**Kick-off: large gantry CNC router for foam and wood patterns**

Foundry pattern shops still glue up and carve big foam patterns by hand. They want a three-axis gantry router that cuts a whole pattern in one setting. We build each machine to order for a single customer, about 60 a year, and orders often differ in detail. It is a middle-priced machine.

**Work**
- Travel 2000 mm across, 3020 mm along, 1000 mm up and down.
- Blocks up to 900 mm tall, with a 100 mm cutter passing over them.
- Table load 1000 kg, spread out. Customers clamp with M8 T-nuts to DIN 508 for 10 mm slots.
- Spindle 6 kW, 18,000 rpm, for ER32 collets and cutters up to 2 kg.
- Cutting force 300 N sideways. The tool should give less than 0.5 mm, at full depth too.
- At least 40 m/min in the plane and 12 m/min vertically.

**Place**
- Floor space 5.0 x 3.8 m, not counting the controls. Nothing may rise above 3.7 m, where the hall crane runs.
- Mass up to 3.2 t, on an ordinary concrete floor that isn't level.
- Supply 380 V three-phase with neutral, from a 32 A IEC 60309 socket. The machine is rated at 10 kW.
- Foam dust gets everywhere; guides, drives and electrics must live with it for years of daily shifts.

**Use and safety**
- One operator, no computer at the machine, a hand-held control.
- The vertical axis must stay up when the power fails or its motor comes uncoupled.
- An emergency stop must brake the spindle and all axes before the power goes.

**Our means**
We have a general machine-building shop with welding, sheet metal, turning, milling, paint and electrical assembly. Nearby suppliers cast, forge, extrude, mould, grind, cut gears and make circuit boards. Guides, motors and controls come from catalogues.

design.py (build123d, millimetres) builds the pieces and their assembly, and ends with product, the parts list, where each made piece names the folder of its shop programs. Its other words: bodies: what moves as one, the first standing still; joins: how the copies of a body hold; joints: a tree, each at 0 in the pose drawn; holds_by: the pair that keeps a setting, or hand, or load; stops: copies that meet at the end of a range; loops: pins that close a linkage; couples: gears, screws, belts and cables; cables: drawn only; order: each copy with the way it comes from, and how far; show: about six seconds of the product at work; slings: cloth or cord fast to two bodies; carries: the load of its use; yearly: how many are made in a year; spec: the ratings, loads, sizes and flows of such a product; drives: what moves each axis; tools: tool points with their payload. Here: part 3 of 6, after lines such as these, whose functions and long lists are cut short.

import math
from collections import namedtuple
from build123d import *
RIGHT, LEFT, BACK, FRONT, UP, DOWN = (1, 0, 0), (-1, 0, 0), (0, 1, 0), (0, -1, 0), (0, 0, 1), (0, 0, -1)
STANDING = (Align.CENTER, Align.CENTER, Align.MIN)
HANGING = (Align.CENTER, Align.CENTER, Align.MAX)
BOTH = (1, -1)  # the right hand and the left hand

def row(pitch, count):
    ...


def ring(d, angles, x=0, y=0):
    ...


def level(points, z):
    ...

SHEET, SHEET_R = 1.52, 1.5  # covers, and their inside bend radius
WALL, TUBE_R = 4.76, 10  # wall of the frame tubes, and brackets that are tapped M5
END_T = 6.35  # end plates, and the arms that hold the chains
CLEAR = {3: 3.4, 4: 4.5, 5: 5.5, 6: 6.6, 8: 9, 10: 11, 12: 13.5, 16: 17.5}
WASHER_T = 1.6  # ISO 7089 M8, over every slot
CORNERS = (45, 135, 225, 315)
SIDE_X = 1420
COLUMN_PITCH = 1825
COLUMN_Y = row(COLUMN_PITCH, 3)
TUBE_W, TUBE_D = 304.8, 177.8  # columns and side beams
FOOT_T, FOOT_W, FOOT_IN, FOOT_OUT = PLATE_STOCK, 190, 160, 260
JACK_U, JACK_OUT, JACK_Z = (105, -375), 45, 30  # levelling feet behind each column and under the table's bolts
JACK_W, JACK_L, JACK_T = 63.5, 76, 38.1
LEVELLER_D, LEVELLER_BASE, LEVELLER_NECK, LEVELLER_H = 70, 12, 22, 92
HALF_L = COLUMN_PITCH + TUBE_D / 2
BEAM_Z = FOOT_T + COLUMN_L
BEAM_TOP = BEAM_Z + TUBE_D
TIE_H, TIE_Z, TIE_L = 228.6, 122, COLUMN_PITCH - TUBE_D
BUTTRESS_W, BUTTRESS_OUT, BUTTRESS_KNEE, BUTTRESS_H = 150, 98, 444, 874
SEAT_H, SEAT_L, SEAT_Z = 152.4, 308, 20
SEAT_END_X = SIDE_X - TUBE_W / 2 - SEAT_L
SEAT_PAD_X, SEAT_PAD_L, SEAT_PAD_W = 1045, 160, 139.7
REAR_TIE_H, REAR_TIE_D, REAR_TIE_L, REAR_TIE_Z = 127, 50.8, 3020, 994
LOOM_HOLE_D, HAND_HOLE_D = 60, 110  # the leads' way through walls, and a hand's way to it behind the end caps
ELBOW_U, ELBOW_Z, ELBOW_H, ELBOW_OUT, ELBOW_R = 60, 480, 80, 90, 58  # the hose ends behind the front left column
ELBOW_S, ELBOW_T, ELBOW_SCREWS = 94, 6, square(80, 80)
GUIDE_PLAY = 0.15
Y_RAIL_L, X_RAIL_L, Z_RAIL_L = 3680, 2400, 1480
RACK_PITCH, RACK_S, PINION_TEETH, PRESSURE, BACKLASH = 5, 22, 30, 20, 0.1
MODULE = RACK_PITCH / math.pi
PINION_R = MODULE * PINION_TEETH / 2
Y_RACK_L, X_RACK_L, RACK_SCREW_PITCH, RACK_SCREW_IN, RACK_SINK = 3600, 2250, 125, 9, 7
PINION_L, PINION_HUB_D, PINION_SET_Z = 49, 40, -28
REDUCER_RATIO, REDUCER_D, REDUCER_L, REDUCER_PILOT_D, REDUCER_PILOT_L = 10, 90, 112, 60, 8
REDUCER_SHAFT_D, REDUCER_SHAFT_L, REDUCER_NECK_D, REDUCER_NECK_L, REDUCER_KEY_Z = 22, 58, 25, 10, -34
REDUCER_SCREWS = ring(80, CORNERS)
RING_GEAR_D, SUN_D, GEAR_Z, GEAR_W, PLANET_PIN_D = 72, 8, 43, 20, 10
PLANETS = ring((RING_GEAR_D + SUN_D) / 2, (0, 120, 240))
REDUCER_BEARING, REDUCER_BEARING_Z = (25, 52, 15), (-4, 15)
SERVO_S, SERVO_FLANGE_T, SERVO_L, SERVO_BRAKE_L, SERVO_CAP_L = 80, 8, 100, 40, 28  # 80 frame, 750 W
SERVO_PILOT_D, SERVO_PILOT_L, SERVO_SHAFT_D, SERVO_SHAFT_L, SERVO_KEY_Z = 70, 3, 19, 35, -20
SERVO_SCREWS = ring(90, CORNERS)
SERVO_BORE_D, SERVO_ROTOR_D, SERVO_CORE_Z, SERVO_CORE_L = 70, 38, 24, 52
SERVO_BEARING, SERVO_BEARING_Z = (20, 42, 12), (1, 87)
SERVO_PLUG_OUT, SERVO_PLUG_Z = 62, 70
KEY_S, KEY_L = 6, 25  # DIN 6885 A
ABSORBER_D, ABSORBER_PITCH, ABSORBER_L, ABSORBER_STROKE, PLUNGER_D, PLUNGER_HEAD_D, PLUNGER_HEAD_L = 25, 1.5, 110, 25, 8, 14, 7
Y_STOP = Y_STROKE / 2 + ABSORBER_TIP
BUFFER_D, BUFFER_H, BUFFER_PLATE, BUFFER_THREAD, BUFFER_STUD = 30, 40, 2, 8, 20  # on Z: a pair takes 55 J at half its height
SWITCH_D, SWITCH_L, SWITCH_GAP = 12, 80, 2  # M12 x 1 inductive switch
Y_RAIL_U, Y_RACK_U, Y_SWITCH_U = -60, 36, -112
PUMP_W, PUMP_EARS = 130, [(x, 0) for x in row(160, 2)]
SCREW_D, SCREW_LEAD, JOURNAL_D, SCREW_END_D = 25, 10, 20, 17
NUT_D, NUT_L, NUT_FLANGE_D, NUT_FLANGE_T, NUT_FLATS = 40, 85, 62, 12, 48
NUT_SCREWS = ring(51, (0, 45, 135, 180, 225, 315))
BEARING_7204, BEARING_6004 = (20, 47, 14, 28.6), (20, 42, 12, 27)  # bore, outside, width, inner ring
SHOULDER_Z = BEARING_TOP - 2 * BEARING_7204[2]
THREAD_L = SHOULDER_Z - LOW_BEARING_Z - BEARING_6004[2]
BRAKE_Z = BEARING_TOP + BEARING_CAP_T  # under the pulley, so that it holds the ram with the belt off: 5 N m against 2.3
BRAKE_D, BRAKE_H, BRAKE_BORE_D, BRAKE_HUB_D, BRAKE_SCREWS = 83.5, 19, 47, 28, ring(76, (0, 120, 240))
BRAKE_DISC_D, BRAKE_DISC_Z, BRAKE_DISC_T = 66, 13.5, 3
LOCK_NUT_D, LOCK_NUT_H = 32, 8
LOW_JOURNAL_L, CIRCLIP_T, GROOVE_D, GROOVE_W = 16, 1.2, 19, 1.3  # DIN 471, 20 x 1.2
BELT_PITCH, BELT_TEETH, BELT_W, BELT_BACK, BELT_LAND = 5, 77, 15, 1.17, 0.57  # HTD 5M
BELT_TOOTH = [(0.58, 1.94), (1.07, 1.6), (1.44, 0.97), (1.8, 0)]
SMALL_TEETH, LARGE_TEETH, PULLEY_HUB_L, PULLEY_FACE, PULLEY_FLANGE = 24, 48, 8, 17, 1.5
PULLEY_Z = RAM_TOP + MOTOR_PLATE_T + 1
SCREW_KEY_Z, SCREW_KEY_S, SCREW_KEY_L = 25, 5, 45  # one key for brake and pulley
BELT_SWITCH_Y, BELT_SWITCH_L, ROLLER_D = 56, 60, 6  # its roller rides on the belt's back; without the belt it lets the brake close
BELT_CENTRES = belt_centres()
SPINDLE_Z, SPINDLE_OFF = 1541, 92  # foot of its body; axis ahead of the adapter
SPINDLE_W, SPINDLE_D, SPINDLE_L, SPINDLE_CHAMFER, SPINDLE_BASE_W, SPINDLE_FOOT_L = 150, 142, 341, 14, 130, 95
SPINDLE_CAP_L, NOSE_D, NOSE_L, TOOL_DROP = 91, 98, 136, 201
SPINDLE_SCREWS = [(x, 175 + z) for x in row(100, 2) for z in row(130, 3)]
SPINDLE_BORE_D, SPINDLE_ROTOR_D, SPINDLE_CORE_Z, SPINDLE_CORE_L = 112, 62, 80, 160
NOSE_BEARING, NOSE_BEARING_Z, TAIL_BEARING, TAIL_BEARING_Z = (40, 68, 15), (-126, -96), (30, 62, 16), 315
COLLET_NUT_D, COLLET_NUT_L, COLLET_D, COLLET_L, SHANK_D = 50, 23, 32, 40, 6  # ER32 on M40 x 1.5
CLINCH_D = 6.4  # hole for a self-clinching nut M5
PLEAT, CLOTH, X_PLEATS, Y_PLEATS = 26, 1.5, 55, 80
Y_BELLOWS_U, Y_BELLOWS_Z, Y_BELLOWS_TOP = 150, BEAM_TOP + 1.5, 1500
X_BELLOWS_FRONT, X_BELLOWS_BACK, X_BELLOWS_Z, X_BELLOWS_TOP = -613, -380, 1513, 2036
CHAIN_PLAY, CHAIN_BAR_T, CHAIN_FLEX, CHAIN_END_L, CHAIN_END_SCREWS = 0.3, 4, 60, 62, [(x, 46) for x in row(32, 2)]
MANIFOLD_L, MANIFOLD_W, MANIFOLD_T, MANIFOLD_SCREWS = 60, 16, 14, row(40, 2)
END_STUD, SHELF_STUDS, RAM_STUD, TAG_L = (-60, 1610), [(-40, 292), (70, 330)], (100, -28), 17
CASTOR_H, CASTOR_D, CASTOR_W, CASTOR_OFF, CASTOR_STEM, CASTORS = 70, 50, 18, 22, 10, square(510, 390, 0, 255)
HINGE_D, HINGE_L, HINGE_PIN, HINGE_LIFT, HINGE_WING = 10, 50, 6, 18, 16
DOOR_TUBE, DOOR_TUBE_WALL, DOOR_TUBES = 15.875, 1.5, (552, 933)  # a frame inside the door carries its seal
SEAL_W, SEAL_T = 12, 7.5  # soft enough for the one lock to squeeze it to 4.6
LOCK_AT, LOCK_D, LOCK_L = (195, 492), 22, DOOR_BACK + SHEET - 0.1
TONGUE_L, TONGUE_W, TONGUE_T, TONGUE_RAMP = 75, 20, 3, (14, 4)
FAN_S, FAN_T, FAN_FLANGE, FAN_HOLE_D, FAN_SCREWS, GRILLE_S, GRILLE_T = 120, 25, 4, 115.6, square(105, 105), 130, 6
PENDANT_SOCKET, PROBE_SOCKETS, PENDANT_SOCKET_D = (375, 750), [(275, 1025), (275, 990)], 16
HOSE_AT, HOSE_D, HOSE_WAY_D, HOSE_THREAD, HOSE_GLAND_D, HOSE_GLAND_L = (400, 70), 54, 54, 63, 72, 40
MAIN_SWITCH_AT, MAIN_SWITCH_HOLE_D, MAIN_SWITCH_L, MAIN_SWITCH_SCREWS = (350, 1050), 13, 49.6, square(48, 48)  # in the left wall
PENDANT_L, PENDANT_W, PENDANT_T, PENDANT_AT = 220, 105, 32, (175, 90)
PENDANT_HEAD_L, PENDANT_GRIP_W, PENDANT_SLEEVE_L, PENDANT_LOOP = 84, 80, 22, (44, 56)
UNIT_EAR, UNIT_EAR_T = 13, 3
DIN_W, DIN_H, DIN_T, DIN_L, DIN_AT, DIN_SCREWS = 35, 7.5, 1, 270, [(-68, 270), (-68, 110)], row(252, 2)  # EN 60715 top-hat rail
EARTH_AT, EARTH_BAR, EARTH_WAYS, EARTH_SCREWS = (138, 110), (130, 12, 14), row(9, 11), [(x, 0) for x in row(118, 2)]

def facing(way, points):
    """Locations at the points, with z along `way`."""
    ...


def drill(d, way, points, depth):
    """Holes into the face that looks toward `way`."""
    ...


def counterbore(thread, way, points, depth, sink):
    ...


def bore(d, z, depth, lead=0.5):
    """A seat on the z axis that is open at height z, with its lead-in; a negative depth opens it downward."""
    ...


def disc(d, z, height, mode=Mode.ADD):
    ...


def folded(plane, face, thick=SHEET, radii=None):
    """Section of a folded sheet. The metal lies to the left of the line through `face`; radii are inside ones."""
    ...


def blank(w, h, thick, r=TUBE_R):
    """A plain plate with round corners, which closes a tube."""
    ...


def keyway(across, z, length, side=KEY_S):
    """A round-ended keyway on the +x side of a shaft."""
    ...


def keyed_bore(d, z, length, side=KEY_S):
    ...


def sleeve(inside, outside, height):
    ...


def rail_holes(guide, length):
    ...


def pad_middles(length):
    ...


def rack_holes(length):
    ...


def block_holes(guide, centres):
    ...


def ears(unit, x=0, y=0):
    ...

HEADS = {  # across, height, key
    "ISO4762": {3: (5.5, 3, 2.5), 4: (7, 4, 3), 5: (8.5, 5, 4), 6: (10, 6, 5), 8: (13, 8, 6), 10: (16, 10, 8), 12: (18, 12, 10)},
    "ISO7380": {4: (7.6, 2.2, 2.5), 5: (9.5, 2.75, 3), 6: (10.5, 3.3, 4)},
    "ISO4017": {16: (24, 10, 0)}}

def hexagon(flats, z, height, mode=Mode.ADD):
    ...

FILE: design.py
def make_screw(standard, d, length):
    across, height, key = HEADS[standard][d]
    with BuildPart() as screw:
        Cylinder(d / 2, length, align=HANGING)
        chamfer(screw.edges().sort_by(Axis.Z)[0], 0.6)
        if standard == "ISO4017":
            hexagon(across, 0, height)
        elif standard == "ISO4762":
            disc(across, 0, height)
            chamfer(screw.edges().sort_by(Axis.Z)[-1], 0.08 * d)
        else:
            with BuildSketch(Plane.XZ):
                with BuildLine():
                    Polyline((0.62 * key, height), (0, height), (0, 0), (across / 2, 0), (across / 2, 0.2 * height))
                    RadiusArc((0.62 * key, height), (across / 2, 0.2 * height), 0.6 * across)
                make_face()
            revolve(axis=Axis.Z)
        if key:
            hexagon(key, 0.45 * height, height, Mode.SUBTRACT)
    return screw.part


def make_nut(d, flats, height):
    with BuildPart() as nut:
        hexagon(flats, 0, height)
        disc(d, 0, height, Mode.SUBTRACT)
    return nut.part


def make_nyloc_nut(d, flats, height, overall):
    with BuildPart() as nut:
        hexagon(flats, 0, height)
        disc(0.9 * flats, 0, overall)
        disc(d, 0, overall, Mode.SUBTRACT)
    return nut.part


def make_clinch_nut():
    """Its shank is pressed into the sheet under z = 0."""
    with BuildPart() as nut:
        disc(8.7, 0, 2)
        disc(CLINCH_D, -0.9, 0.9)
        disc(5, -0.9, 2.9, Mode.SUBTRACT)
    return nut.part


def make_levelling_foot():
    """Base, spanner flats and stud."""
    with BuildPart() as foot:
        disc(LEVELLER_D, 0, LEVELLER_BASE)
        chamfer(foot.edges().sort_by(Axis.Z)[-1], 6)
        hexagon(24, LEVELLER_BASE, LEVELLER_NECK - LEVELLER_BASE)
        disc(20, 0, LEVELLER_H)
        chamfer(foot.edges().sort_by(Axis.Z)[-1], 1)
    return foot.part


def make_weld_stud():
    with BuildPart() as stud:
        disc(6.5, 0, 1)
        disc(5, 0, 12)
    return stud.part


def make_circlip():
    """Drawn in its groove."""
    inner = GROOVE_D / 2
    with BuildPart() as clip:
        with BuildSketch():
            with Locations((0, 0.5)):
                Circle(inner + 2.1)
            with Locations((0, -inner)):
                Rectangle(11.6, 8)
            Circle(inner + 4, mode=Mode.INTERSECT)
            Circle(inner, mode=Mode.SUBTRACT)
            Rectangle(3.6, GROOVE_D, align=(Align.CENTER, Align.MAX), mode=Mode.SUBTRACT)
            with Locations(*[(s * 3.8, -10.8) for s in BOTH]):
                Circle(1, mode=Mode.SUBTRACT)
        extrude(amount=CIRCLIP_T)
    return clip.part


def make_set_screw(d, length):
    with BuildPart() as screw:
        Cylinder(d / 2, length, align=HANGING)
        hexagon(d / 2, -length / 2, length, Mode.SUBTRACT)
    return screw.part


def make_dowel(d, length):
    with BuildPart() as pin:
        disc(d, 0, length)
        chamfer(pin.edges().filter_by(GeomType.CIRCLE), d / 10)
    return pin.part


def make_key(side, length):
    """Lies along z, from its floor at x = 0 outward."""
    with BuildPart() as key:
        with BuildSketch(Plane.YZ):
            SlotOverall(length, side, rotation=90)
        extrude(amount=side)
    return key.part


def make_spacer(d, flats, length, stud=0):
    with BuildPart() as spacer:
        hexagon(flats, 0, length)
        if stud:
            disc(d, -stud, stud)
        drill(d, UP, [(0, 0, length)], 0.75 * length if stud else length)
    return spacer.part


# ======== Bought: guides, racks, buffers and switches

def rail_section(guide, play=0):
    w, waist, h = guide.width / 2 + play, guide.waist / 2 + play, guide.height
    half = [(w, -play), (w, 0.45 * h), (waist, 0.58 * h), (waist, 0.68 * h), (w, 0.8 * h), (w, 0.95 * h + play), (w - 0.05 * h, h + play)]
    with BuildSketch(Plane.YZ) as section:
        Polygon(*half, *[(-y, z) for y, z in half[::-1]], align=None)
    return section.sketch


def make_rail(guide, length):
    with BuildPart() as rail:
        extrude(rail_section(guide), amount=length / 2, both=True)
        counterbore(guide.screw, UP, [(x, 0, guide.height) for x in rail_holes(guide, length)], guide.height, guide.sink)
    return rail.part


def make_guide_block(guide):
    with BuildPart() as block:
        with Locations((0, 0, guide.gap)):
            Box(guide.steel_l, guide.block_w, guide.top - guide.gap, align=STANDING)
        chamfer(block.edges().filter_by(Axis.X).group_by(Axis.Z)[-1], 0.8)
        extrude(rail_section(guide, GUIDE_PLAY), amount=guide.block_l, both=True, mode=Mode.SUBTRACT)
        drill(guide.screw, UP, level(block_holes(guide, [(0, 0)]), guide.top), guide.deep)
    return block.part


def make_guide_seal(guide):
    """The end caps that return the balls, with their wipers and the side seals between them."""
    with BuildPart() as seal:
        with Locations((0, 0, guide.gap - 1)):
            Box(guide.block_l, guide.block_w - 1, guide.top - guide.gap - 1, align=STANDING)
        with Locations((0, 0, guide.gap)):
            Box(guide.steel_l, guide.block_w, guide.top, align=STANDING, mode=Mode.SUBTRACT)
        extrude(rail_section(guide, GUIDE_PLAY), amount=guide.block_l, both=True, mode=Mode.SUBTRACT)
    return seal.part


def make_rack(length):
    """Along x, with its back at y = 0 and a gap at its middle."""
    slope, root = math.tan(math.radians(PRESSURE)), RACK_S - 2.25 * MODULE
    mouth, floor = RACK_PITCH / 4 + MODULE * slope, RACK_PITCH / 4 - 1.25 * MODULE * slope
    gap = [(mouth, RACK_S), (floor, root), (-floor, root), (-mouth, RACK_S)]
    teeth = [(x + a, y) for x in row(-RACK_PITCH, length // RACK_PITCH - 1) for a, y in gap]
    with BuildPart() as rack:
        with BuildSketch():
            Polygon((-length / 2, RACK_S), (-length / 2, 0), (length / 2, 0), (length / 2, RACK_S), *teeth, align=None)
        extrude(amount=RACK_S)
        counterbore(6, UP, level(rack_holes(length), RACK_S), RACK_S, RACK_SINK)
    return rack.part


def make_pinion():
    """Hangs under z = 0, where its hub meets the shaft's shoulder."""
    base, tip, root = PINION_R * math.cos(math.radians(PRESSURE)), PINION_R + MODULE, PINION_R - 1.25 * MODULE

    def involute(r):
        angle = math.acos(min(1, base / r))
        return math.tan(angle) - angle

    def flank(r, side):
        angle = side * ((RACK_PITCH / 2 - BACKLASH) / (2 * PINION_R) + involute(PINION_R) - involute(r))
        return r * math.cos(angle), r * math.sin(angle)

    with BuildSketch() as tooth:
        with BuildLine():
            for side in BOTH:
                ThreePointArc(flank(base, side), flank(PINION_R, side), flank(tip, side))
            Line(flank(tip, 1), flank(tip, -1))
            Polyline(flank(base, 1), flank(root - 1, 1), flank(root - 1, -1), flank(base, -1))
        make_face()
    with BuildPart() as pinion:
        with BuildSketch(Plane.XY.offset(-PINION_L)):
            Circle(root)
            with PolarLocations(0, PINION_TEETH):
                add(tooth.sketch)
        extrude(amount=RACK_S, dir=UP)
        disc(PINION_HUB_D, -PINION_L, PINION_L)
        keyed_bore(REDUCER_SHAFT_D, -PINION_L, PINION_L)
        drill(6, RIGHT, [(PINION_HUB_D / 2, 0, PINION_SET_Z + REDUCER_NECK_L)], (PINION_HUB_D - REDUCER_SHAFT_D) / 2)
    return pinion.part


def make_buffer_stud():
    with BuildPart() as plate:
        disc(BUFFER_D, 0, BUFFER_PLATE)
        disc(BUFFER_THREAD, -BUFFER_STUD, BUFFER_STUD)
    return plate.part


def make_buffer_rubber():
    with BuildPart() as rubber:
        disc(BUFFER_D, BUFFER_PLATE, BUFFER_H - BUFFER_PLATE)
        fillet(rubber.edges().sort_by(Axis.Z)[-1], 2)
    return rubber.part


ABSORBER_NOSE = -PLUNGER_HEAD_L - ABSORBER_STROKE


def make_shock_absorber():
    """Threaded all along; the tip of its plunger is at z = 0."""
    with BuildPart() as body:
        disc(ABSORBER_D, ABSORBER_NOSE - ABSORBER_L, ABSORBER_L)
        chamfer(body.edges().filter_by(GeomType.CIRCLE), 1)
        drill(PLUNGER_D, UP, [(0, 0, ABSORBER_NOSE)], 2 * ABSORBER_STROKE)
    return body.part


def make_absorber_plunger():
    with BuildPart() as plunger:
        disc(PLUNGER_HEAD_D, -PLUNGER_HEAD_L, PLUNGER_HEAD_L)
        disc(PLUNGER_D, ABSORBER_NOSE - 20, 20 - ABSORBER_NOSE)
    return plunger.part


def make_proximity_switch():
    """Its sensing face is at z = 0."""
    with BuildPart() as switch:
        disc(SWITCH_D, 0, SWITCH_L - 4)
        disc(SWITCH_D - 2, 0, SWITCH_L)
    return switch.part


# ======== Bought: planetary reducer. Its flange is at z = 0 and its shaft points down; its teeth aren't drawn.

MOTOR_SEAT_Z = REDUCER_L - SERVO_SHAFT_L


def make_reducer_case():
    with BuildPart() as case:
        disc(REDUCER_PILOT_D - 0.04, -REDUCER_PILOT_L, REDUCER_PILOT_L)
        chamfer(case.edges().sort_by(Axis.Z)[0], 0.5)
        disc(REDUCER_D, 0, MOTOR_SEAT_Z)
        with BuildSketch(Plane.XY.offset(MOTOR_SEAT_Z)):
            RectangleRounded(SERVO_S, SERVO_S, 5)
        extrude(amount=SERVO_SHAFT_L)
        disc(REDUCER_NECK_D + 0.4, -REDUCER_PILOT_L, REDUCER_L, Mode.SUBTRACT)
        disc(REDUCER_BEARING[1], REDUCER_BEARING_Z[0], GEAR_Z, Mode.SUBTRACT)
        disc(RING_GEAR_D, GEAR_Z - 12, GEAR_W + 14, Mode.SUBTRACT)
        disc(44, GEAR_Z, REDUCER_L, Mode.SUBTRACT)
        bore(SERVO_PILOT_D, REDUCER_L, SERVO_PILOT_L + 1)
        drill(6, DOWN, level(REDUCER_SCREWS, 0), 14)
        drill(6, UP, level(SERVO_SCREWS, REDUCER_L), 15)
    return case.part


def make_reducer_carrier():
    with BuildPart() as carrier:
        disc(REDUCER_SHAFT_D - 0.02, -REDUCER_SHAFT_L, REDUCER_SHAFT_L)
        chamfer(carrier.edges().sort_by(Axis.Z)[0], 0.8)
        disc(REDUCER_NECK_D - 0.06, -REDUCER_NECK_L, REDUCER_NECK_L + GEAR_Z - 1)
        disc(RING_GEAR_D - 8, GEAR_Z - 11, 10.5)
        with Locations(*level(PLANETS, GEAR_Z - 1)):
            Cylinder(PLANET_PIN_D / 2, GEAR_W + 1, align=STANDING)
        keyway(REDUCER_SHAFT_D, REDUCER_KEY_Z, KEY_L)
    return carrier.part


def make_reducer_sun():
    """With the hub that takes the motor's shaft."""
    with BuildPart() as sun:
        disc(SUN_D, GEAR_Z, GEAR_W + 4)
        disc(43.8, GEAR_Z + GEAR_W + 4, REDUCER_L - GEAR_Z - GEAR_W - 10)
        keyed_bore(SERVO_SHAFT_D, MOTOR_SEAT_Z, SERVO_SHAFT_L)
    return sun.part


# ======== Bought: servo motors. The flange is at z = 0, the shaft points down and the plugs toward +x.

def servo_shell(z, length):
    with BuildSketch(Plane.XY.offset(z)) as section:
        Rectangle(SERVO_S, SERVO_S)
        with GridLocations(SERVO_S - 7, SERVO_S - 7, 2, 2):
            Circle(13, mode=Mode.SUBTRACT)
    extrude(section.sketch, amount=length)


SERVO_PLUGS = {"power": (SERVO_PLUG_OUT, 0, SERVO_PLUG_Z - 16), "encoder": (SERVO_PLUG_OUT, 0, SERVO_PLUG_Z + 16)}


def make_servo_case():
    with BuildPart() as case:
        disc(SERVO_PILOT_D - 0.04, -SERVO_PILOT_L, SERVO_PILOT_L)
        chamfer(case.edges().sort_by(Axis.Z)[0], 0.5)
        add(blank(SERVO_S, SERVO_S, SERVO_FLANGE_T, 5))
        servo_shell(0, SERVO_L)
        with Locations(*facing(RIGHT, SERVO_PLUGS.values())):
            Cylinder(10, SERVO_PLUG_OUT - SERVO_S / 2, align=HANGING)
        disc(SERVO_BEARING[0] + 0.4, -SERVO_PILOT_L, SERVO_L, Mode.SUBTRACT)
        disc(SERVO_BEARING[1], SERVO_BEARING_Z[0], SERVO_L, Mode.SUBTRACT)
        disc(SERVO_BORE_D, SERVO_CORE_Z - 10, SERVO_CORE_L + 20, Mode.SUBTRACT)
        drill(CLEAR[6], DOWN, level(SERVO_SCREWS, 0), SERVO_FLANGE_T)
    return case.part


def make_stator(bore_d, rotor_d, z, length, turns):
    """Laminations, with the end turns of the winding above and below."""
    with BuildPart() as stator:
        disc(bore_d - 6, z - turns, length + 2 * turns)
        fillet(stator.edges().filter_by(GeomType.CIRCLE), turns / 2)
        disc(bore_d, z, length)
        disc(rotor_d + 1, z - turns, length + 2 * turns, Mode.SUBTRACT)
    return stator.part

def make_servo_rotor(brake=0):
    with BuildPart() as rotor:
        disc(SERVO_SHAFT_D - 0.02, -SERVO_SHAFT_L, SERVO_SHAFT_L)
        chamfer(rotor.edges().sort_by(Axis.Z)[0], 0.8)
        disc(SERVO_BEARING[0] - 0.06, -SERVO_PILOT_L, SERVO_L + brake + 18)
        disc(SERVO_BEARING[0] + 5, SERVO_BEARING_Z[0] + SERVO_BEARING[2] + 0.05, SERVO_BEARING_Z[1] - SERVO_BEARING_Z[0] - SERVO_BEARING[2] - 0.1)
        disc(SERVO_ROTOR_D, SERVO_CORE_Z, SERVO_CORE_L)
        if brake:
            disc(56, SERVO_L + 3, 5)  # friction disc
        keyway(SERVO_SHAFT_D, SERVO_KEY_Z, KEY_L)
    return rotor.part


def make_servo_brake():
    with BuildPart() as brake:
        servo_shell(0, SERVO_BRAKE_L)
        disc(SERVO_BEARING[0] + 2, 0, SERVO_BRAKE_L, Mode.SUBTRACT)
        disc(58, 2.8, 5.4, Mode.SUBTRACT)
    return brake.part


def make_servo_cap():
    with BuildPart() as cap:
        servo_shell(0, SERVO_CAP_L)
        disc(SERVO_BORE_D, 0, SERVO_CAP_L - 3, Mode.SUBTRACT)
    return cap.part


# ======== Bought: ball screw and belt drive

def make_ball_screw():
    """z = 0 is the shoulder under the fixed bearings."""
    seat, groove = BRAKE_Z - SHOULDER_Z, -THREAD_L - BEARING_6004[2] - GROOVE_W
    with BuildPart() as screw:
        disc(JOURNAL_D, -THREAD_L - LOW_JOURNAL_L, THREAD_L + LOW_JOURNAL_L + seat)
        disc(SCREW_END_D - 0.02, seat, 2 * SCREW_KEY_Z)
        chamfer(screw.edges().filter_by(GeomType.CIRCLE).sort_by(Axis.Z)[0], 0.8)
        chamfer(screw.edges().filter_by(GeomType.CIRCLE).sort_by(Axis.Z)[-1], 0.8)
        disc(SCREW_D, -THREAD_L, THREAD_L)
        disc(SCREW_D, groove, GROOVE_W, Mode.SUBTRACT)
        disc(GROOVE_D, groove, GROOVE_W)
        keyway(SCREW_END_D, seat + SCREW_KEY_Z, SCREW_KEY_L, SCREW_KEY_S)
    return screw.part


def make_ball_nut():
    with BuildPart() as nut:
        with BuildSketch():
            Circle(NUT_FLANGE_D / 2)
            Rectangle(NUT_FLANGE_D, NUT_FLATS, mode=Mode.INTERSECT)
        extrude(amount=NUT_FLANGE_T)
        disc(NUT_D - 0.03, NUT_FLANGE_T - NUT_L, NUT_L)
        chamfer(nut.edges().sort_by(Axis.Z)[0], 0.8)
        disc(SCREW_D, -NUT_L, 2 * NUT_L, Mode.SUBTRACT)
        drill(CLEAR[6], UP, level(NUT_SCREWS, NUT_FLANGE_T), NUT_FLANGE_T)
    return nut.part


def make_inner_ring(bearing):
    return sleeve(bearing[0], bearing[3], bearing[2])


def make_outer_ring(bearing):
    """With its balls and seals."""
    with BuildPart() as outer:
        add(sleeve(bearing[3] + 0.1, bearing[1], bearing[2]))
        chamfer(outer.edges().filter_by(GeomType.CIRCLE).group_by(SortBy.RADIUS)[-1], 0.3)
    return outer.part


def make_lock_nut():
    with BuildPart() as nut:
        add(sleeve(JOURNAL_D, LOCK_NUT_D, LOCK_NUT_H))
        disc(BEARING_7204[3], -1, 1)
        disc(JOURNAL_D, -1, 1, Mode.SUBTRACT)
        with PolarLocations(LOCK_NUT_D / 2, 4):
            Box(4, 4, LOCK_NUT_H, align=STANDING, mode=Mode.SUBTRACT)
    return nut.part


def make_screw_brake():
    """Coil, springs, armature and cover plate; drawn released."""
    with BuildPart() as brake:
        add(sleeve(BRAKE_BORE_D, BRAKE_D, BRAKE_H))
        disc(BRAKE_DISC_D + 2, BRAKE_DISC_Z - 0.1, BRAKE_DISC_T + 0.2, Mode.SUBTRACT)
        drill(CLEAR[4], UP, level(BRAKE_SCREWS, BRAKE_H), BRAKE_H)
    return brake.part


def make_screw_brake_hub():
    """With its friction disc. It lies between the screw's shoulder and the pulley."""
    with BuildPart() as hub:
        disc(BRAKE_HUB_D, 0, PULLEY_Z - BRAKE_Z)
        disc(BRAKE_DISC_D, BRAKE_DISC_Z, BRAKE_DISC_T)
        keyed_bore(SCREW_END_D, 0, PULLEY_Z - BRAKE_Z, SCREW_KEY_S)
    return hub.part


def make_belt_switch():
    """Its roller's axis crosses z = 0."""
    with BuildPart() as switch:
        disc(SWITCH_D, ROLLER_D / 2 + 1, BELT_SWITCH_L)
        disc(ROLLER_D - 1, 0, 12, Mode.SUBTRACT)
    return switch.part


def make_belt_switch_roller():
    with BuildPart() as roller:
        Cylinder(ROLLER_D / 2, 5, rotation=(0, 90, 0))
        disc(ROLLER_D - 1, 0, 10)
    return roller.part


def pitch_radius(teeth):
    return teeth * BELT_PITCH / (2 * math.pi)


def pulley_hub(teeth):
    return 33 if teeth == SMALL_TEETH else 38


def make_pulley(teeth, bore_d, key, first):
    """Its hub stands on z = 0; the first groove lies `first` degrees from x. Only the small one has flanges: the belt slips over the large one."""
    tips, length = pitch_radius(teeth) - BELT_LAND - 0.02, PULLEY_HUB_L + PULLEY_FACE + 2 * PULLEY_FLANGE
    with BuildSketch() as groove:
        Polygon((0.3, 1.85), (-2.16, 1.55), (-2.16, -1.55), (0.3, -1.85), align=None)
        fillet(groove.vertices().sort_by(Axis.X)[:2], 1.4)
    with BuildPart() as pulley:
        with BuildSketch(Plane.XY.offset(PULLEY_HUB_L)):
            Circle(tips)
            with PolarLocations(tips, teeth, first):
                add(groove.sketch, mode=Mode.SUBTRACT)
        extrude(amount=length - PULLEY_HUB_L)
        if teeth == SMALL_TEETH:
            for z in (PULLEY_HUB_L, length - PULLEY_FLANGE):
                disc(2 * tips + 5, z, PULLEY_FLANGE)
        disc(pulley_hub(teeth), 0, PULLEY_HUB_L)
        keyed_bore(bore_d, 0, length, key)
        drill(5, LEFT, [(-pulley_hub(teeth) / 2, 0, PULLEY_HUB_L / 2)], pulley_hub(teeth) / 2)
    return pulley.part


BELT_LEAN = math.asin((pitch_radius(LARGE_TEETH) - pitch_radius(SMALL_TEETH)) / BELT_CENTRES)


def on_belt(along, out):
    """The point `along` the pitch line from the small pulley's far side, and `out` beyond it. The large pulley lies toward +x."""
    small, large = pitch_radius(SMALL_TEETH), pitch_radius(LARGE_TEETH)
    side = 1 if along % (BELT_TEETH * BELT_PITCH) < BELT_TEETH * BELT_PITCH / 2 else -1
    along = (side * along) % (BELT_TEETH * BELT_PITCH)
    wrap, run = small * (math.pi / 2 - BELT_LEAN), BELT_CENTRES * math.cos(BELT_LEAN)
    if along < wrap + run:
        angle, centre, r, straight = min(along, wrap) / small, 0, small + out, max(0, along - wrap)
    else:
        angle, centre, r, straight = wrap / small + (along - wrap - run) / large, BELT_CENTRES, large + out, 0
    return centre - r * math.cos(angle) + straight * math.sin(angle), side * (r * math.sin(angle) + straight * math.cos(angle))


def make_belt():
    half, wrap = BELT_TEETH * BELT_PITCH / 2, pitch_radius(SMALL_TEETH) * (math.pi / 2 - BELT_LEAN)
    leave = wrap + BELT_CENTRES * math.cos(BELT_LEAN)
    tooth = [(-a, depth) for a, depth in BELT_TOOTH[::-1]] + BELT_TOOTH
    with BuildPart() as belt:
        with BuildSketch():
            with BuildLine():
                ThreePointArc(*[on_belt(s, BELT_BACK) for s in (-wrap, 0, wrap)])
                ThreePointArc(*[on_belt(s, BELT_BACK) for s in (leave, half, -leave)])
                for side in BOTH:
                    Line(on_belt(side * wrap, BELT_BACK), on_belt(side * leave, BELT_BACK))
            make_face()
            teeth = [on_belt(k * BELT_PITCH + a, -BELT_LAND - depth) for k in range(BELT_TEETH) for a, depth in tooth]
            Polygon(*teeth[::-1], align=None, mode=Mode.SUBTRACT)
        extrude(amount=BELT_W / 2, both=True)
    return belt.part


# ======== Bought: the spindle. Its body stands on z = 0, with its base toward +y.

def spindle_shell(z, length, grow=0):
    with BuildSketch(Plane.XY.offset(z)) as section:
        Rectangle(SPINDLE_W + grow, SPINDLE_D + grow)
        chamfer(section.vertices(), SPINDLE_CHAMFER)
    extrude(section.sketch, amount=length)


def spindle_screws(low):
    return [(x, SPINDLE_OFF, z) for x, z in SPINDLE_SCREWS if (z < SPINDLE_FOOT_L) == low]


def make_spindle_body():
    with BuildPart() as body:
        spindle_shell(0, SPINDLE_L)
        with Locations((0, SPINDLE_OFF, 0)):
            Box(SPINDLE_BASE_W, SPINDLE_OFF, SPINDLE_L, align=(Align.CENTER, Align.MAX, Align.MIN))
        with GridLocations(SPINDLE_W, 1, 2, 1):  # a flute down each side
            with Locations((0, -22)):
                Box(8, 40, SPINDLE_L, align=STANDING, mode=Mode.SUBTRACT)
        drill(18, DOWN, level(ring(146, CORNERS), 0), SPINDLE_L)  # cooling air runs down the corners
        disc(SPINDLE_BORE_D, 0, TAIL_BEARING_Z - 15, Mode.SUBTRACT)
        disc(TAIL_BEARING[1], 0, SPINDLE_L, Mode.SUBTRACT)
        add(make_spindle_foot(solid=True), mode=Mode.SUBTRACT)
        drill(8, BACK, spindle_screws(False), 16)
    return body.part


def make_spindle_foot(solid=False):
    with BuildPart() as foot:
        with Locations((0, SPINDLE_OFF, 0)):
            Box(SPINDLE_W + 4, SPINDLE_OFF - 20, SPINDLE_FOOT_L, align=(Align.CENTER, Align.MAX, Align.MIN))
        with Locations((0, SPINDLE_D / 2, 0)):
            Box(SPINDLE_BASE_W + 6, SPINDLE_D, SPINDLE_FOOT_L, align=(Align.CENTER, Align.MAX, Align.MIN), mode=Mode.SUBTRACT)
        if not solid:
            drill(8, BACK, spindle_screws(True), 16)
    return foot.part


def make_spindle_nose():
    with BuildPart() as nose:
        disc(NOSE_D, -NOSE_L, NOSE_L)
        chamfer(nose.edges().sort_by(Axis.Z)[0], 6)
        disc(SPINDLE_BORE_D, 0, 20)
        disc(NOSE_BEARING[0] + 0.6, -NOSE_L, NOSE_L, Mode.SUBTRACT)
        disc(NOSE_BEARING[1], NOSE_BEARING_Z[0], 2 * NOSE_L, Mode.SUBTRACT)
    return nose.part


COLLET_Z = -TOOL_DROP + 2
COLLET_TAPER = (COLLET_D / 2 - 29 * math.tan(math.radians(8)), COLLET_D / 2)


def collet_cone(mode):
    with Locations((0, 0, COLLET_Z + COLLET_L - 29)):
        Cone(COLLET_TAPER[1], COLLET_TAPER[0], 29, align=STANDING, mode=mode)


def make_spindle_rotor():
    tip, top = COLLET_Z + COLLET_L - 29, SPINDLE_L + 45
    with BuildPart() as rotor:
        disc(NOSE_BEARING[0], tip, -NOSE_L - tip)
        disc(NOSE_BEARING[0] - 0.06, -NOSE_L, NOSE_L + SPINDLE_CORE_Z)
        disc(NOSE_BEARING[0] + 8, NOSE_BEARING_Z[0] + NOSE_BEARING[2] + 0.05, NOSE_BEARING_Z[1] - NOSE_BEARING_Z[0] - NOSE_BEARING[2] - 0.1)
        disc(SPINDLE_ROTOR_D, SPINDLE_CORE_Z, SPINDLE_CORE_L)
        disc(TAIL_BEARING[0] - 0.06, 0, top)
        with GridLocations(1, NOSE_BEARING[0] + 6, 1, 2):  # spanner flats
            with Locations((0, 0, -NOSE_L - 20)):
                Box(NOSE_BEARING[0], 10, 18, mode=Mode.SUBTRACT)
        collet_cone(Mode.SUBTRACT)
        disc(2 * COLLET_TAPER[0], tip, 50, Mode.SUBTRACT)
    return rotor.part


def make_spindle_fan():
    with BuildPart() as fan:
        disc(SPINDLE_BORE_D, 0, 3)
        disc(44, 0, 30)
        with PolarLocations(38, 9):
            Box(34, 2, 30, align=STANDING)
        disc(TAIL_BEARING[0] - 0.06, 0, 30, Mode.SUBTRACT)
    return fan.part


GLAND_L = 12
SPINDLE_GLAND = (0, SPINDLE_D / 2 + 3 + GLAND_L, SPINDLE_L + 44)  # slants up behind the cap


def make_spindle_cap():
    with BuildPart() as cap:
        spindle_shell(SPINDLE_L, SPINDLE_CAP_L, 6)
        chamfer(cap.faces().sort_by(Axis.Z)[-1].edges(), 5)
        with Locations((0, 0, SPINDLE_L)):
            Box(SPINDLE_W - 24, SPINDLE_D - 16, SPINDLE_CAP_L - 4, align=STANDING, mode=Mode.SUBTRACT)
        with BuildSketch(Plane.XY.offset(SPINDLE_L + SPINDLE_CAP_L)):
            with GridLocations(12, 1, 9, 1):
                SlotOverall(96, 6, rotation=90)
        extrude(amount=-4, mode=Mode.SUBTRACT)
        with Locations(*facing((0, 1, 1), [SPINDLE_GLAND])):
            Cylinder(9, 2 * GLAND_L, align=HANGING)
    return cap.part


def make_collet():
    with BuildPart() as collet:
        collet_cone(Mode.ADD)
        with Locations((0, 0, COLLET_Z)):
            Cone(COLLET_D / 2 - 4, COLLET_D / 2, COLLET_L - 29, align=STANDING)
        disc(SHANK_D, COLLET_Z, COLLET_L, Mode.SUBTRACT)
        with PolarLocations(COLLET_D / 2, 6):
            with Locations((0, 0, COLLET_Z)):
                Box(COLLET_D, 0.8, COLLET_L - 5, align=STANDING, mode=Mode.SUBTRACT)
    return collet.part


def make_collet_nut():
    with BuildPart() as nut:
        disc(COLLET_NUT_D, -TOOL_DROP, COLLET_NUT_L)
        chamfer(nut.edges().filter_by(GeomType.CIRCLE), 1.5)
        disc(NOSE_BEARING[0], COLLET_Z + 7, COLLET_NUT_L, Mode.SUBTRACT)
        with Locations((0, 0, COLLET_Z)):
            Cone(COLLET_D / 2 - 4, COLLET_D / 2, COLLET_L - 29, align=STANDING, mode=Mode.SUBTRACT)
        disc(COLLET_D - 11, -TOOL_DROP, 2, Mode.SUBTRACT)
        with PolarLocations(COLLET_NUT_D / 2, 6):
            with Locations((0, 0, -TOOL_DROP)):
                Box(6, 6, 8, align=STANDING, mode=Mode.SUBTRACT)
    return nut.part


# ======== Bought: bellows and energy chains

def bellows(section, length, pleats):
    """Pleated cloth along z; section(fold) is its outline at an end (fold 0) and between two ends of pleats (fold 1)."""
    with BuildPart() as cloth:
        for k in range(2 * pleats + 1):
            with BuildSketch(Plane.XY.offset(k * length / (2 * pleats))):
                Polygon(*section(k % 2), align=None)
        loft(ruled=True)
    return cloth.part


def make_y_bellows(length):
    def section(fold):
        u, top = Y_BELLOWS_U - fold * PLEAT, Y_BELLOWS_TOP - Y_BELLOWS_Z - fold * PLEAT
        return [(u, 0), (u, top), (-u, top), (-u, 0), (CLOTH - u, 0), (CLOTH - u, top - CLOTH), (u - CLOTH, top - CLOTH), (u - CLOTH, 0)]

    return bellows(section, length, Y_PLEATS)


def make_x_bellows(length):
    def section(fold):
        y, top, back = (1 - fold) * PLEAT, X_BELLOWS_TOP - X_BELLOWS_Z - (1 - fold) * PLEAT, X_BELLOWS_BACK - X_BELLOWS_FRONT
        return [(y, 0), (y + CLOTH, 0), (y + CLOTH, top - CLOTH), (back, top - CLOTH), (back, top), (y, top)]

    return bellows(section, length, X_PLEATS)


# A chain's pins lie along x. A link runs along z from its eyes, in the outer cheeks, to its pins, on the inner ones.

def chain_cheeks(chain, inner, start, end):
    """A pair of cheeks with one round end, at `end`."""
    x = chain.width / 2 - chain.cheek - inner * (chain.cheek + CHAIN_PLAY)
    for offset in (x, -x - chain.cheek):
        with BuildSketch(Plane.YZ.offset(offset)) as side:
            with Locations((0, (start + end) / 2)):
                Rectangle(chain.height, abs(end - start))
            with Locations((0, end)):
                Circle(chain.height / 2)
                if not inner:
                    Circle(chain.pin / 2 + 0.1, mode=Mode.SUBTRACT)
        extrude(side.sketch, amount=chain.cheek)
    if inner:
        with Locations(*[Plane((s * x, 0, end), z_dir=(s, 0, 0)) for s in BOTH]):
            Cylinder(chain.pin / 2, 2 * chain.cheek + CHAIN_PLAY, align=STANDING)


def chain_inside(chain):
    return chain.width - 4 * chain.cheek - 2 * CHAIN_PLAY


def chain_waist(chain, z, length):
    """Where a link's inner and outer cheeks are one."""
    with Locations(*[(s * (chain.width + chain_inside(chain)) / 4, 0, z) for s in BOTH]):
        Box((chain.width - chain_inside(chain)) / 2, chain.height, length)


def make_chain_link(chain, barred):
    """A link that isn't barred has only the rib over which its separate bars clip."""
    with BuildPart() as link:
        chain_cheeks(chain, False, chain.pitch / 2, 0)
        chain_cheeks(chain, True, chain.pitch / 2, chain.pitch)
        chain_waist(chain, chain.pitch / 2, 6)
        if barred:
            with Locations(*[(0, s * (chain.height - CHAIN_BAR_T) / 2, chain.pitch / 2) for s in BOTH]):
                Box(chain_inside(chain), CHAIN_BAR_T, chain.bar)
        else:
            with Locations((0, chain.height / 2 - CHAIN_BAR_T - 1, chain.pitch / 2)):
                Box(chain.width, 2, 6)
    return link.part


def make_chain_bar(chain):
    with BuildPart() as bar:
        Box(chain_inside(chain), CHAIN_BAR_T, chain.bar)
    return bar.part


def make_chain_end(chain, fixed):
    """The fixed end has pins, and lies before z = 0; the moving end has eyes, and lies beyond it."""
    s = -1 if fixed else 1
    start = chain.height / 2 + 10
    with BuildPart() as end:
        chain_cheeks(chain, fixed, s * start, 0)
        chain_waist(chain, s * (start + CHAIN_END_L) / 2, CHAIN_END_L - start)
        with Locations((0, -s * (chain.height - CHAIN_BAR_T) / 2, s * (start + CHAIN_END_L) / 2)):
            Box(chain.width, CHAIN_BAR_T, CHAIN_END_L - start)
        drill(CLEAR[5], (0, -s, 0), [(x, -s * chain.height / 2, s * z) for x, z in CHAIN_END_SCREWS], CHAIN_BAR_T)
    return end.part


# ======== Bought: the pump and the fittings on the machine

def make_oil_pump():
    """Its back lies on z = 0: the pump over its tank."""
    with BuildPart() as pump:
        Box(2 * PUMP_EARS[1][0] + 14, 24, 3, align=STANDING)
        with Locations((0, 25, 0)):
            Box(PUMP_W, 70, 80, align=STANDING)
        with Locations((0, -65, 0)):
            Box(PUMP_W - 10, 110, 76, align=STANDING)
        fillet(pump.edges().filter_by(Axis.Y).group_by(Axis.Z)[-1], 8)
        with Locations((0, -65, 3)):
            Box(PUMP_W - 16, 104, 70, align=STANDING, mode=Mode.SUBTRACT)
        drill(CLEAR[5], UP, level(PUMP_EARS, 3), 3)
    return pump.part


def make_oil_manifold():
    with BuildPart() as manifold:
        Box(MANIFOLD_L, MANIFOLD_W, MANIFOLD_T, align=HANGING)
        drill(6, UP, [(x, 0, 0) for x in MANIFOLD_SCREWS], MANIFOLD_T)
    return manifold.part


def make_flanged_socket(d, length, screws, hole):
    """A round multi-pole socket on a square flange, which lies on z = 0."""
    side = 2 * screws[-1][0] + 14
    with BuildPart() as socket:
        add(blank(side, side, 6, 5))
        disc(d - 2, -20, 20 + length)
        disc(d - 8, 6, length, Mode.SUBTRACT)
        drill(hole, UP, level(screws, 6), 6)
    return socket.part


def make_hose_elbow():
    """Its flange lies on z = 0, with a spigot through the wall; the hose leaves toward +x."""
    with BuildLine() as way:
        FilletPolyline((0, 0, 0), (0, 0, ELBOW_H), (ELBOW_OUT, 0, ELBOW_H), radius=ELBOW_R)
    with BuildPart() as elbow:
        add(blank(ELBOW_S, ELBOW_S, ELBOW_T, 5))
        disc(LOOM_HOLE_D - 0.5, -2 * WALL, 2 * WALL)
        disc(HOSE_WAY_D, -2 * WALL, 2 * WALL + ELBOW_T, Mode.SUBTRACT)
        with BuildSketch():
            Circle(HOSE_WAY_D / 2 + 5)
            Circle(HOSE_WAY_D / 2, mode=Mode.SUBTRACT)
        sweep(path=way.line)
        drill(CLEAR[5], UP, level(ELBOW_SCREWS, ELBOW_T), ELBOW_T)
    return elbow.part


def make_grommet(wall):
    with BuildPart() as grommet:
        disc(LOOM_HOLE_D, -wall, wall)
        for z in (0, -wall - 2):
            disc(LOOM_HOLE_D + 5, z, 2)
        disc(LOOM_HOLE_D - 5, -wall - 2, wall + 4, Mode.SUBTRACT)
    return grommet.part


# ======== Bought: the cabinet's fittings. What sits in a wall has the wall's outside at z = 0.

def make_castor_fork():
    """With its swivel head, stem and brake pedal; the wheel trails toward +x."""
    axle = (CASTOR_OFF, CASTOR_D / 2 - CASTOR_H)
    with BuildPart() as fork:
        with BuildSketch(Plane.XZ):
            Polygon((-13, -4), (axle[0] - 7, axle[1] - 5), (axle[0] + 8, axle[1] - 5), (axle[0] + 8, axle[1] + 6), (16, -4), align=None)
        extrude(amount=CASTOR_W / 2 + 4, both=True)
        with Locations((0, 0, -8)):
            Box(2 * CASTOR_D, CASTOR_W + 4, CASTOR_H, align=HANGING, mode=Mode.SUBTRACT)
        extrude(folded(Plane.XZ, [(8, -16), (36, -16), (44, -22), (59, -22)]), amount=CASTOR_W / 2 + 4, both=True)
        disc(36, -7, 7)
        disc(CASTOR_STEM, 0, 15)
        with Locations(Plane((axle[0], 0, axle[1]), z_dir=BACK)):
            Cylinder(3, CASTOR_W + 12)
    return fork.part


def make_castor_wheel():
    with BuildPart() as wheel:
        with Locations(Plane((CASTOR_OFF, 0, CASTOR_D / 2 - CASTOR_H), z_dir=BACK)):
            Cylinder(CASTOR_D / 2, CASTOR_W)
            fillet(wheel.edges().filter_by(GeomType.CIRCLE), 3.5)
            Cylinder(7, CASTOR_W + 3.6)
            Cylinder(3.05, CASTOR_W + 4, mode=Mode.SUBTRACT)
    return wheel.part


def make_hinge_half(upper):
    """Its wing is welded on: the pin's to the cabinet, the eye's to the door."""
    z = 0 if upper else -HINGE_L / 2
    with BuildPart() as half:
        disc(HINGE_D, z, HINGE_L / 2)
        with Locations((HINGE_D / 2, 0, z)):
            Box(3, HINGE_WING, HINGE_L / 2, align=(Align.MAX, Align.MAX if upper else Align.MIN, Align.MIN))
        if upper:
            disc(HINGE_PIN + 0.2, 0, HINGE_LIFT + 1, Mode.SUBTRACT)
        else:
            disc(HINGE_PIN, 0, HINGE_LIFT)
    return half.part


LOCK_SPINDLE_D = 10


def make_lock_body():
    with BuildPart() as body:
        with BuildSketch():
            with Locations((0, -22)):
                RectangleRounded(28, 92, 5)
        extrude(amount=9)
        disc(LOCK_D, -LOCK_L, LOCK_L)
        disc(LOCK_SPINDLE_D + 0.2, -LOCK_L, LOCK_L + 9, Mode.SUBTRACT)
    return body.part


def make_lock_handle():
    with BuildPart() as handle:
        disc(LOCK_SPINDLE_D, -LOCK_L - 0.1, LOCK_L + 20)
        disc(22, 9.1, 22)
        with BuildSketch(Plane.XY.offset(21)):
            with Locations((-38, 0)):
                SlotCenterToCenter(76, 17)
        extrude(amount=10)
        with Locations((0, 0, 31)):
            Box(1.6, 8, 16, mode=Mode.SUBTRACT)  # the key's slot
        with Locations((0, 0, -LOCK_L - 0.1)):
            Box(7, 7, 2.9, align=HANGING)
        drill(4, DOWN, [(0, 0, -LOCK_L - 3)], 10)
    return handle.part


def make_lock_tongue():
    """Open. With the handle turned down it lies behind the frame; the ramp on its leading edge draws the door in against the seal."""
    half, (run, rise) = TONGUE_W / 2, TONGUE_RAMP
    with BuildPart() as tongue:
        with BuildSketch(Plane.XY.offset(-LOCK_L - 0.1)):
            with Locations((0, half)):
                RectangleRounded(TONGUE_W, TONGUE_L + half, 2, align=(Align.CENTER, Align.MAX))
            Rectangle(7.1, 7.1, mode=Mode.SUBTRACT)
        extrude(amount=-TONGUE_T)
        with BuildSketch(Plane.XZ.offset(TONGUE_L - 2)):
            with Locations((half, -LOCK_L - 0.1)):
                Polygon((0, 0), (0, -TONGUE_T), (run, -rise - TONGUE_T), (run, -rise), align=None)
        extrude(amount=TONGUE_W, dir=BACK)
    return tongue.part


def make_door_seal():
    with BuildPart() as seal:
        with BuildSketch():
            Rectangle(*[size + SEAL_W for size in DOOR_TUBES])
            Rectangle(*[size - SEAL_W for size in DOOR_TUBES], mode=Mode.SUBTRACT)
        extrude(amount=SEAL_T)
    return seal.part


def make_button_body():
    """For a 22.3 panel hole."""
    with BuildPart() as body:
        disc(29.5, 0, 11)
        fillet(body.edges().sort_by(Axis.Z)[-1], 1.2)
        disc(22, -13, 13)
        disc(18.3, 0, 11, Mode.SUBTRACT)
    return body.part


def make_button_contacts():
    """The fixing ring, with two contact blocks behind it."""
    with BuildPart() as contacts:
        disc(29, -SHEET - 14, 14)
        with Locations((0, 0, -SHEET - 14)):
            Box(20, 38, 32, align=HANGING)
        disc(22, -14, 14, Mode.SUBTRACT)
    return contacts.part


def make_stop_head():
    with BuildPart() as head:
        disc(40, 20, 19)
        fillet(head.edges().sort_by(Axis.Z)[-1], 9)
        disc(18.2, 0, 20)
    return head.part


def make_key_barrel():
    with BuildPart() as barrel:
        disc(18.2, 0, 14)
        with BuildSketch(Plane.YZ):
            with Locations((0, 25)):
                RectangleRounded(22, 24, 6)
        extrude(amount=1.1, both=True)
    return barrel.part


def make_main_switch_front():
    """Front plate, grip and shaft."""
    with BuildPart() as front:
        add(blank(64, 64, 6, 3))
        disc(38, 6, 3)
        with BuildSketch(Plane.XY.offset(9)):
            SlotOverall(44, 10, rotation=90)
        extrude(amount=23, taper=3)
        disc(MAIN_SWITCH_HOLE_D - 5, -8, 8)
        drill(CLEAR[4], UP, level(MAIN_SWITCH_SCREWS, 6), 6)
    return front.part


def make_main_switch_body():
    with BuildPart() as body:
        with Locations((0, 0, -SHEET - MAIN_SWITCH_L)):
            add(blank(58, 58, MAIN_SWITCH_L, 4))
        drill(MAIN_SWITCH_HOLE_D - 4.8, UP, [(0, 0, -SHEET)], 7)
        drill(4, UP, level(MAIN_SWITCH_SCREWS, -SHEET), 12)
    return body.part


def make_fan_frame():
    """The air leaves past the struts, at the top."""
    with BuildPart() as frame:
        with Locations((0, 0, 0), (0, 0, FAN_T - FAN_FLANGE)):
            add(blank(FAN_S, FAN_S, FAN_FLANGE, 6))
        disc(FAN_S - 0.4, 0, FAN_T)
        with Locations(*FAN_SCREWS):
            Cylinder(4.5, FAN_T, align=STANDING)  # closed corners, which bear the screws
        disc(FAN_HOLE_D, 0, FAN_T, Mode.SUBTRACT)
        with Locations((0, 0, FAN_T)):
            Box(FAN_S, 6, 3, align=HANGING)
            Box(6, FAN_S, 3, align=HANGING)
            Cylinder(24, 8, align=HANGING)
        drill(4.3, DOWN, level(FAN_SCREWS, 0), FAN_T)
    return frame.part


def make_fan_wheel():
    with BuildPart() as wheel:
        disc(48, 3, FAN_T - 11)
        with PolarLocations(39, 7):
            with Locations(Location((0, 0, 10), (50, 0, 0))):
                Box(33, 1.5, 18)
    return wheel.part


def make_fan_grille():
    with BuildPart() as grille:
        add(blank(GRILLE_S, GRILLE_S, GRILLE_T, 6))
        with GridLocations(1, 9, 1, 11):
            Box(92, 4, GRILLE_T, align=STANDING, mode=Mode.SUBTRACT)
        drill(CLEAR[4], UP, level(FAN_SCREWS, GRILLE_T), GRILLE_T)
    return grille.part


def make_wall_fitting(thread, across, height, way=0):
    """A blanking plug, or with a way through it a hose gland."""
    with BuildPart() as fitting:
        disc(across, 0, height)
        fillet(fitting.edges().sort_by(Axis.Z)[-1], 2)
        disc(thread, -10, 10)
        if way:
            disc(way, -10, height + 10, Mode.SUBTRACT)
    return fitting.part


PENDANT_PLUG_OUT, PENDANT_PLUG_L = 18, 70


def make_pendant_plug():
    """Socket and angled plug; the lead leaves toward -y."""
    with BuildPart() as plug:
        add(make_wall_fitting(PENDANT_SOCKET_D, 22, 28))
        with Locations(Plane((0, 0, PENDANT_PLUG_OUT), z_dir=FRONT)):
            Cylinder(9, PENDANT_PLUG_L, align=STANDING)
    return plug.part


def make_probe_socket():
    with BuildPart() as socket:
        add(make_wall_fitting(PENDANT_SOCKET_D, 20, 7))
        disc(13, 0, 7, Mode.SUBTRACT)
    return socket.part


def make_pendant():
    """A head with the display and a loop to hang it by, a grip with the keys, and a sleeve for the lead at -x."""
    end, head = PENDANT_L / 2, (PENDANT_L - PENDANT_HEAD_L) / 2
    with BuildPart() as pendant:
        with BuildSketch():
            with Locations((head, 0)):
                RectangleRounded(PENDANT_HEAD_L, PENDANT_W, 14)
            with Locations((PENDANT_SLEEVE_L - end, 0)):
                RectangleRounded(end + head - PENDANT_SLEEVE_L, PENDANT_GRIP_W, 14, align=(Align.MIN, Align.CENTER))
        extrude(amount=PENDANT_T)
        chamfer(pendant.faces().sort_by(Axis.Z)[-1].edges(), 3)
        with BuildSketch(Plane.XY.offset(4)):
            with Locations((end - 4, 0)):
                RectangleRounded(*PENDANT_LOOP, 10)
                RectangleRounded(*[size - 14 for size in PENDANT_LOOP], 4, mode=Mode.SUBTRACT)
        extrude(amount=8)
        with Locations(*facing(RIGHT, [(-end, 0, PENDANT_T / 2)])):
            Cone(5, 8, PENDANT_SLEEVE_L, align=STANDING)
        with Locations((head, 0, PENDANT_T)):
            Box(50, 72, 3, mode=Mode.SUBTRACT)  # display
        with Locations((-28, 0, PENDANT_T)):
            with GridLocations(25, 17, 4, 4):
                Box(17, 13, 3)
    return pendant.part


def make_unit(unit, fins=False):
    """A case for the mounting plate, with an ear above and below, and a display or label on its front."""
    with BuildPart() as case:
        Box(unit.w, unit.h, unit.d, align=STANDING)
        chamfer(case.edges().filter_by(Axis.Y).group_by(Axis.Z)[-1], 3)
        Box(24, unit.h + 2 * UNIT_EAR, UNIT_EAR_T, align=STANDING)
        if fins:
            with Locations((0, 0, 50)):
                with GridLocations(8, 1, int(unit.w / 8) - 1, 1):
                    Box(4, unit.h, 40, align=STANDING, mode=Mode.SUBTRACT)
        with Locations((0, unit.h / 4, unit.d)):
            Box(0.6 * unit.w, unit.h / 5, 2, mode=Mode.SUBTRACT)
        drill(CLEAR[unit.screw], UP, level(ears(unit), UNIT_EAR_T), UNIT_EAR_T)
    return case.part


def make_din_rail():
    half = [(0, 0), (13.5, 0), (13.5, DIN_H - DIN_T), (DIN_W / 2, DIN_H - DIN_T), (DIN_W / 2, DIN_H), (13.5 - DIN_T, DIN_H),
            (13.5 - DIN_T, DIN_T), (0, DIN_T)]
    with BuildPart() as rail:
        with BuildSketch(Plane.YZ):
            Polygon(*half, align=None)
            mirror(about=Plane.YZ)
        extrude(amount=DIN_L / 2, both=True)
        drill(CLEAR[5], UP, [(x, 0, DIN_T) for x in DIN_SCREWS], DIN_T)
    return rail.part


def make_module(module):
    """Clips over both lips of the rail. It has a row of screw terminals above and one below."""
    shoulder = 0.7 * module.d
    with BuildPart() as case:
        with Locations((0, 0, 2)):
            Box(module.w, module.h, shoulder, align=STANDING)
            Box(module.w, 0.5 * module.h, module.d, align=STANDING)
        Box(module.w, DIN_W - 1, DIN_H, align=STANDING, mode=Mode.SUBTRACT)
        with Locations((0, 0, DIN_H)):
            Box(module.w, DIN_W, DIN_T, align=HANGING, mode=Mode.SUBTRACT)
        drill(5, UP, [(x, y, 2 + shoulder) for x in row(module.w / module.poles, module.poles) for y in row(0.76 * module.h, 2)], 6)
    return case.part


def make_earth_bar():
    """A brass bar with a way and a screw for each conductor."""
    _, width, height = EARTH_BAR
    with BuildPart() as bar:
        Box(*EARTH_BAR, align=STANDING)
        drill(5, FRONT, [(x, -width / 2, height / 2) for x in EARTH_WAYS], width - 2)
        with Locations(*[(x, 0, height) for x in EARTH_WAYS]):
            Cylinder(3, 3, align=STANDING)
        drill(CLEAR[5], UP, level(EARTH_SCREWS, height), height)
    return bar.part


def make_earth_tag():
    with BuildPart() as tag:
        disc(10, 0, 1)
        with Locations((0, -TAG_L, 0)):
            Box(6, 10, 5, align=(Align.CENTER, Align.MIN, Align.MIN))
            Box(6, TAG_L, 1, align=(Align.CENTER, Align.MIN, Align.MIN))
        disc(5.3, 0, 1, Mode.SUBTRACT)
    return tag.part


# ======== Where the copies stand, what moves as one, and the order of assembly
# Screws and set screws on rails, racks, drives, bridge and head that have no lock nut are set with medium threadlocker.

PLACES, BODIES, JOINS = {}, {"frame": []}, []
UPRIGHT = Rot(90, 0, 0)  # stands a flat piece up, with its top face to the front
SIDEWAYS = Plane.YZ.location  # the same, with its top face to the right
ALONG = Rot(0, 0, 90)  # lays a long piece along the machine
TURN = {1: Rot(0, 0, 0), -1: Rot(0, 0, 180)}
SIDE = {1: "right", -1: "left"}


def point(at, local):
    return (at * Pos(local)).position


def handed(hand, thick):
    """A flat piece is turned over for the left hand."""
    return Pos() if hand > 0 else Pos(0, 0, thick) * Rot(0, 180, 0)


def toward(at, way):
    return [round(v, 5) for v in point(at, way) - at.position]


class Bench:
    """A run of assembly steps. Its copies belong to one body, unless a step names another."""

    def __init__(self, body="frame"):
        self.body, self.steps = body, []

    def lay(self, piece, place, body=None):
        PLACES.setdefault(piece, []).append(place)
        copy = f"{piece}-{len(PLACES[piece])}"
        BODIES.setdefault(body or self.body, []).append(copy)
        return copy

    def step(self, copies, way, travel):
        self.steps.append({"put": copies, "from": list(way), "travel": travel})

    def put(self, piece, place, way=UP, travel=60, body=None, **joins):
        copy = self.lay(piece, place, body)
        self.step([copy], way, travel)
        JOINS.extend([copy, other, kind] for kind, others in joins.items() for other in others)
        return copy

    def screws(self, piece, at, way, points, body=None):
        """Screws whose heads bear on the points of the frame `at`, and look toward `way`."""
        copies = [self.lay(piece, at * place, body) for place in facing(way, points)]
        self.step(copies, toward(at, way), int(piece.split("x")[-1]) + 5)
        return copies

    def washered(self, piece, at, points):
        """M8 screws over slots."""
        self.step([self.lay("Washer M8", at * Pos(place)) for place in points], UP, 20)
        self.screws(piece, at, UP, [(x, y, z + WASHER_T) for x, y, z in points])

    def take(self, name, other, *path):
        """Builds the other bench's steps aside, and brings the group in along the path, which is given from its place outward."""
        self.steps += [{"group": name, "steps": other.steps}, {"put": [f"@{name}"], "path": [list(move) for move in path]}]


def side_frame(hand):
    bench, x, out, inward = Bench(), hand * SIDE_X, (hand, 0, 0), (-hand, 0, 0)
    columns, feet = [], []
    for y, piece in zip(COLUMN_Y, ("Front column" if hand > 0 else "Feed column", "Middle column", "Rear column")):
        feet.append(bench.put("Foot plate", Pos(x, y, 0) * handed(hand, FOOT_T)))
        columns.append(bench.put(piece, Pos(x, y, FOOT_T), weld=feet[-1:]))
    bench.put("Nut plate", Pos(x, HALF_L - WALL, REAR_TIE_Z) * UPRIGHT, UP, 250, weld=columns[-1:])
    for i, y in enumerate(row(COLUMN_PITCH, 2)):
        bench.put("Side tie", Pos(x, y, TIE_Z + TIE_H / 2), out, 350, weld=columns[i:i + 2])
    beam = bench.put(f"{SIDE[hand].title()} beam", Pos(x, 0, BEAM_Z), weld=columns)
    beams = [beam, bench.put(f"{SIDE[hand].title()} rail beam", Pos(x, 0, BEAM_Z), weld=[beam, *columns])]
    for s in BOTH:
        bench.put("Beam end", Pos(x, s * HALF_L, BEAM_Z + TUBE_D / 2) * TURN[s] * UPRIGHT * handed(hand * s, END_T), (0, s, 0), weld=beams)
    for y, post, foot in zip(COLUMN_Y, columns, feet):
        face, middle = Pos(x, y, FOOT_T) * TURN[hand] * Pos(TUBE_W / 2, 0, 0), Pos(0, y, 0) * TURN[hand]
        cheeks = [bench.put("Buttress cheek", face * Pos(0, v, 0) * UPRIGHT, out, 120, weld=[post, foot]) for v in (BUTTRESS_W / 2, WALL - BUTTRESS_W / 2)]
        bench.put("Buttress strap", face, out, 120, weld=[*cheeks, foot])
        seat = bench.put("Seat", middle * Pos(SEAT_END_X, 0, SEAT_Z + SEAT_H / 2), inward, weld=[post])
        bench.put("Seat cap", middle * Pos(SEAT_END_X - WALL, 0, SEAT_Z + SEAT_H / 2) * SIDEWAYS, inward, weld=[seat])
        bench.put("Seat pad", middle * Pos(SEAT_PAD_X, 0, SEAT_Z + SEAT_H), weld=[seat])
        for u, wall in zip(JACK_U, (post, seat)):
            bench.put("Jack block", Pos(x + hand * u, y + TUBE_D / 2, JACK_Z), BACK, weld=[wall])
    for y in pad_middles(Y_RAIL_L):
        bench.put("Y rail pad", Pos(x + hand * Y_RAIL_U, y, BEAM_TOP) * TURN[hand] * ALONG, weld=beams)
    for along in pad_middles(Y_RACK_L):
        bench.put("Y rack pad", y_rack_place(hand, 0) * Pos(along, 0, 0), weld=[beam])
    for s in BOTH:
        bench.put("Stop pad", y_stop_place(hand, s), weld=[beam])
    jacks = [(x + hand * u, y + TUBE_D / 2 + JACK_OUT) for u in JACK_U for y in COLUMN_Y]
    bench.step([bench.lay("Levelling foot", Pos(*place, 0)) for place in jacks], DOWN, LEVELLER_H)
    bench.step([bench.lay("Jack nut", Pos(*place, JACK_Z + JACK_T)) for place in jacks], UP, 30)
    return bench


def y_rack_place(hand, lift):
    return Pos(hand * (SIDE_X + Y_RACK_U), 0, BEAM_TOP + lift) * Rot(0, 0, -90 * hand)


def y_stop_place(hand, end):
    return Pos(hand * SIDE_X, end * Y_STOP, BEAM_TOP) * Rot(0, 0, 90 * end)
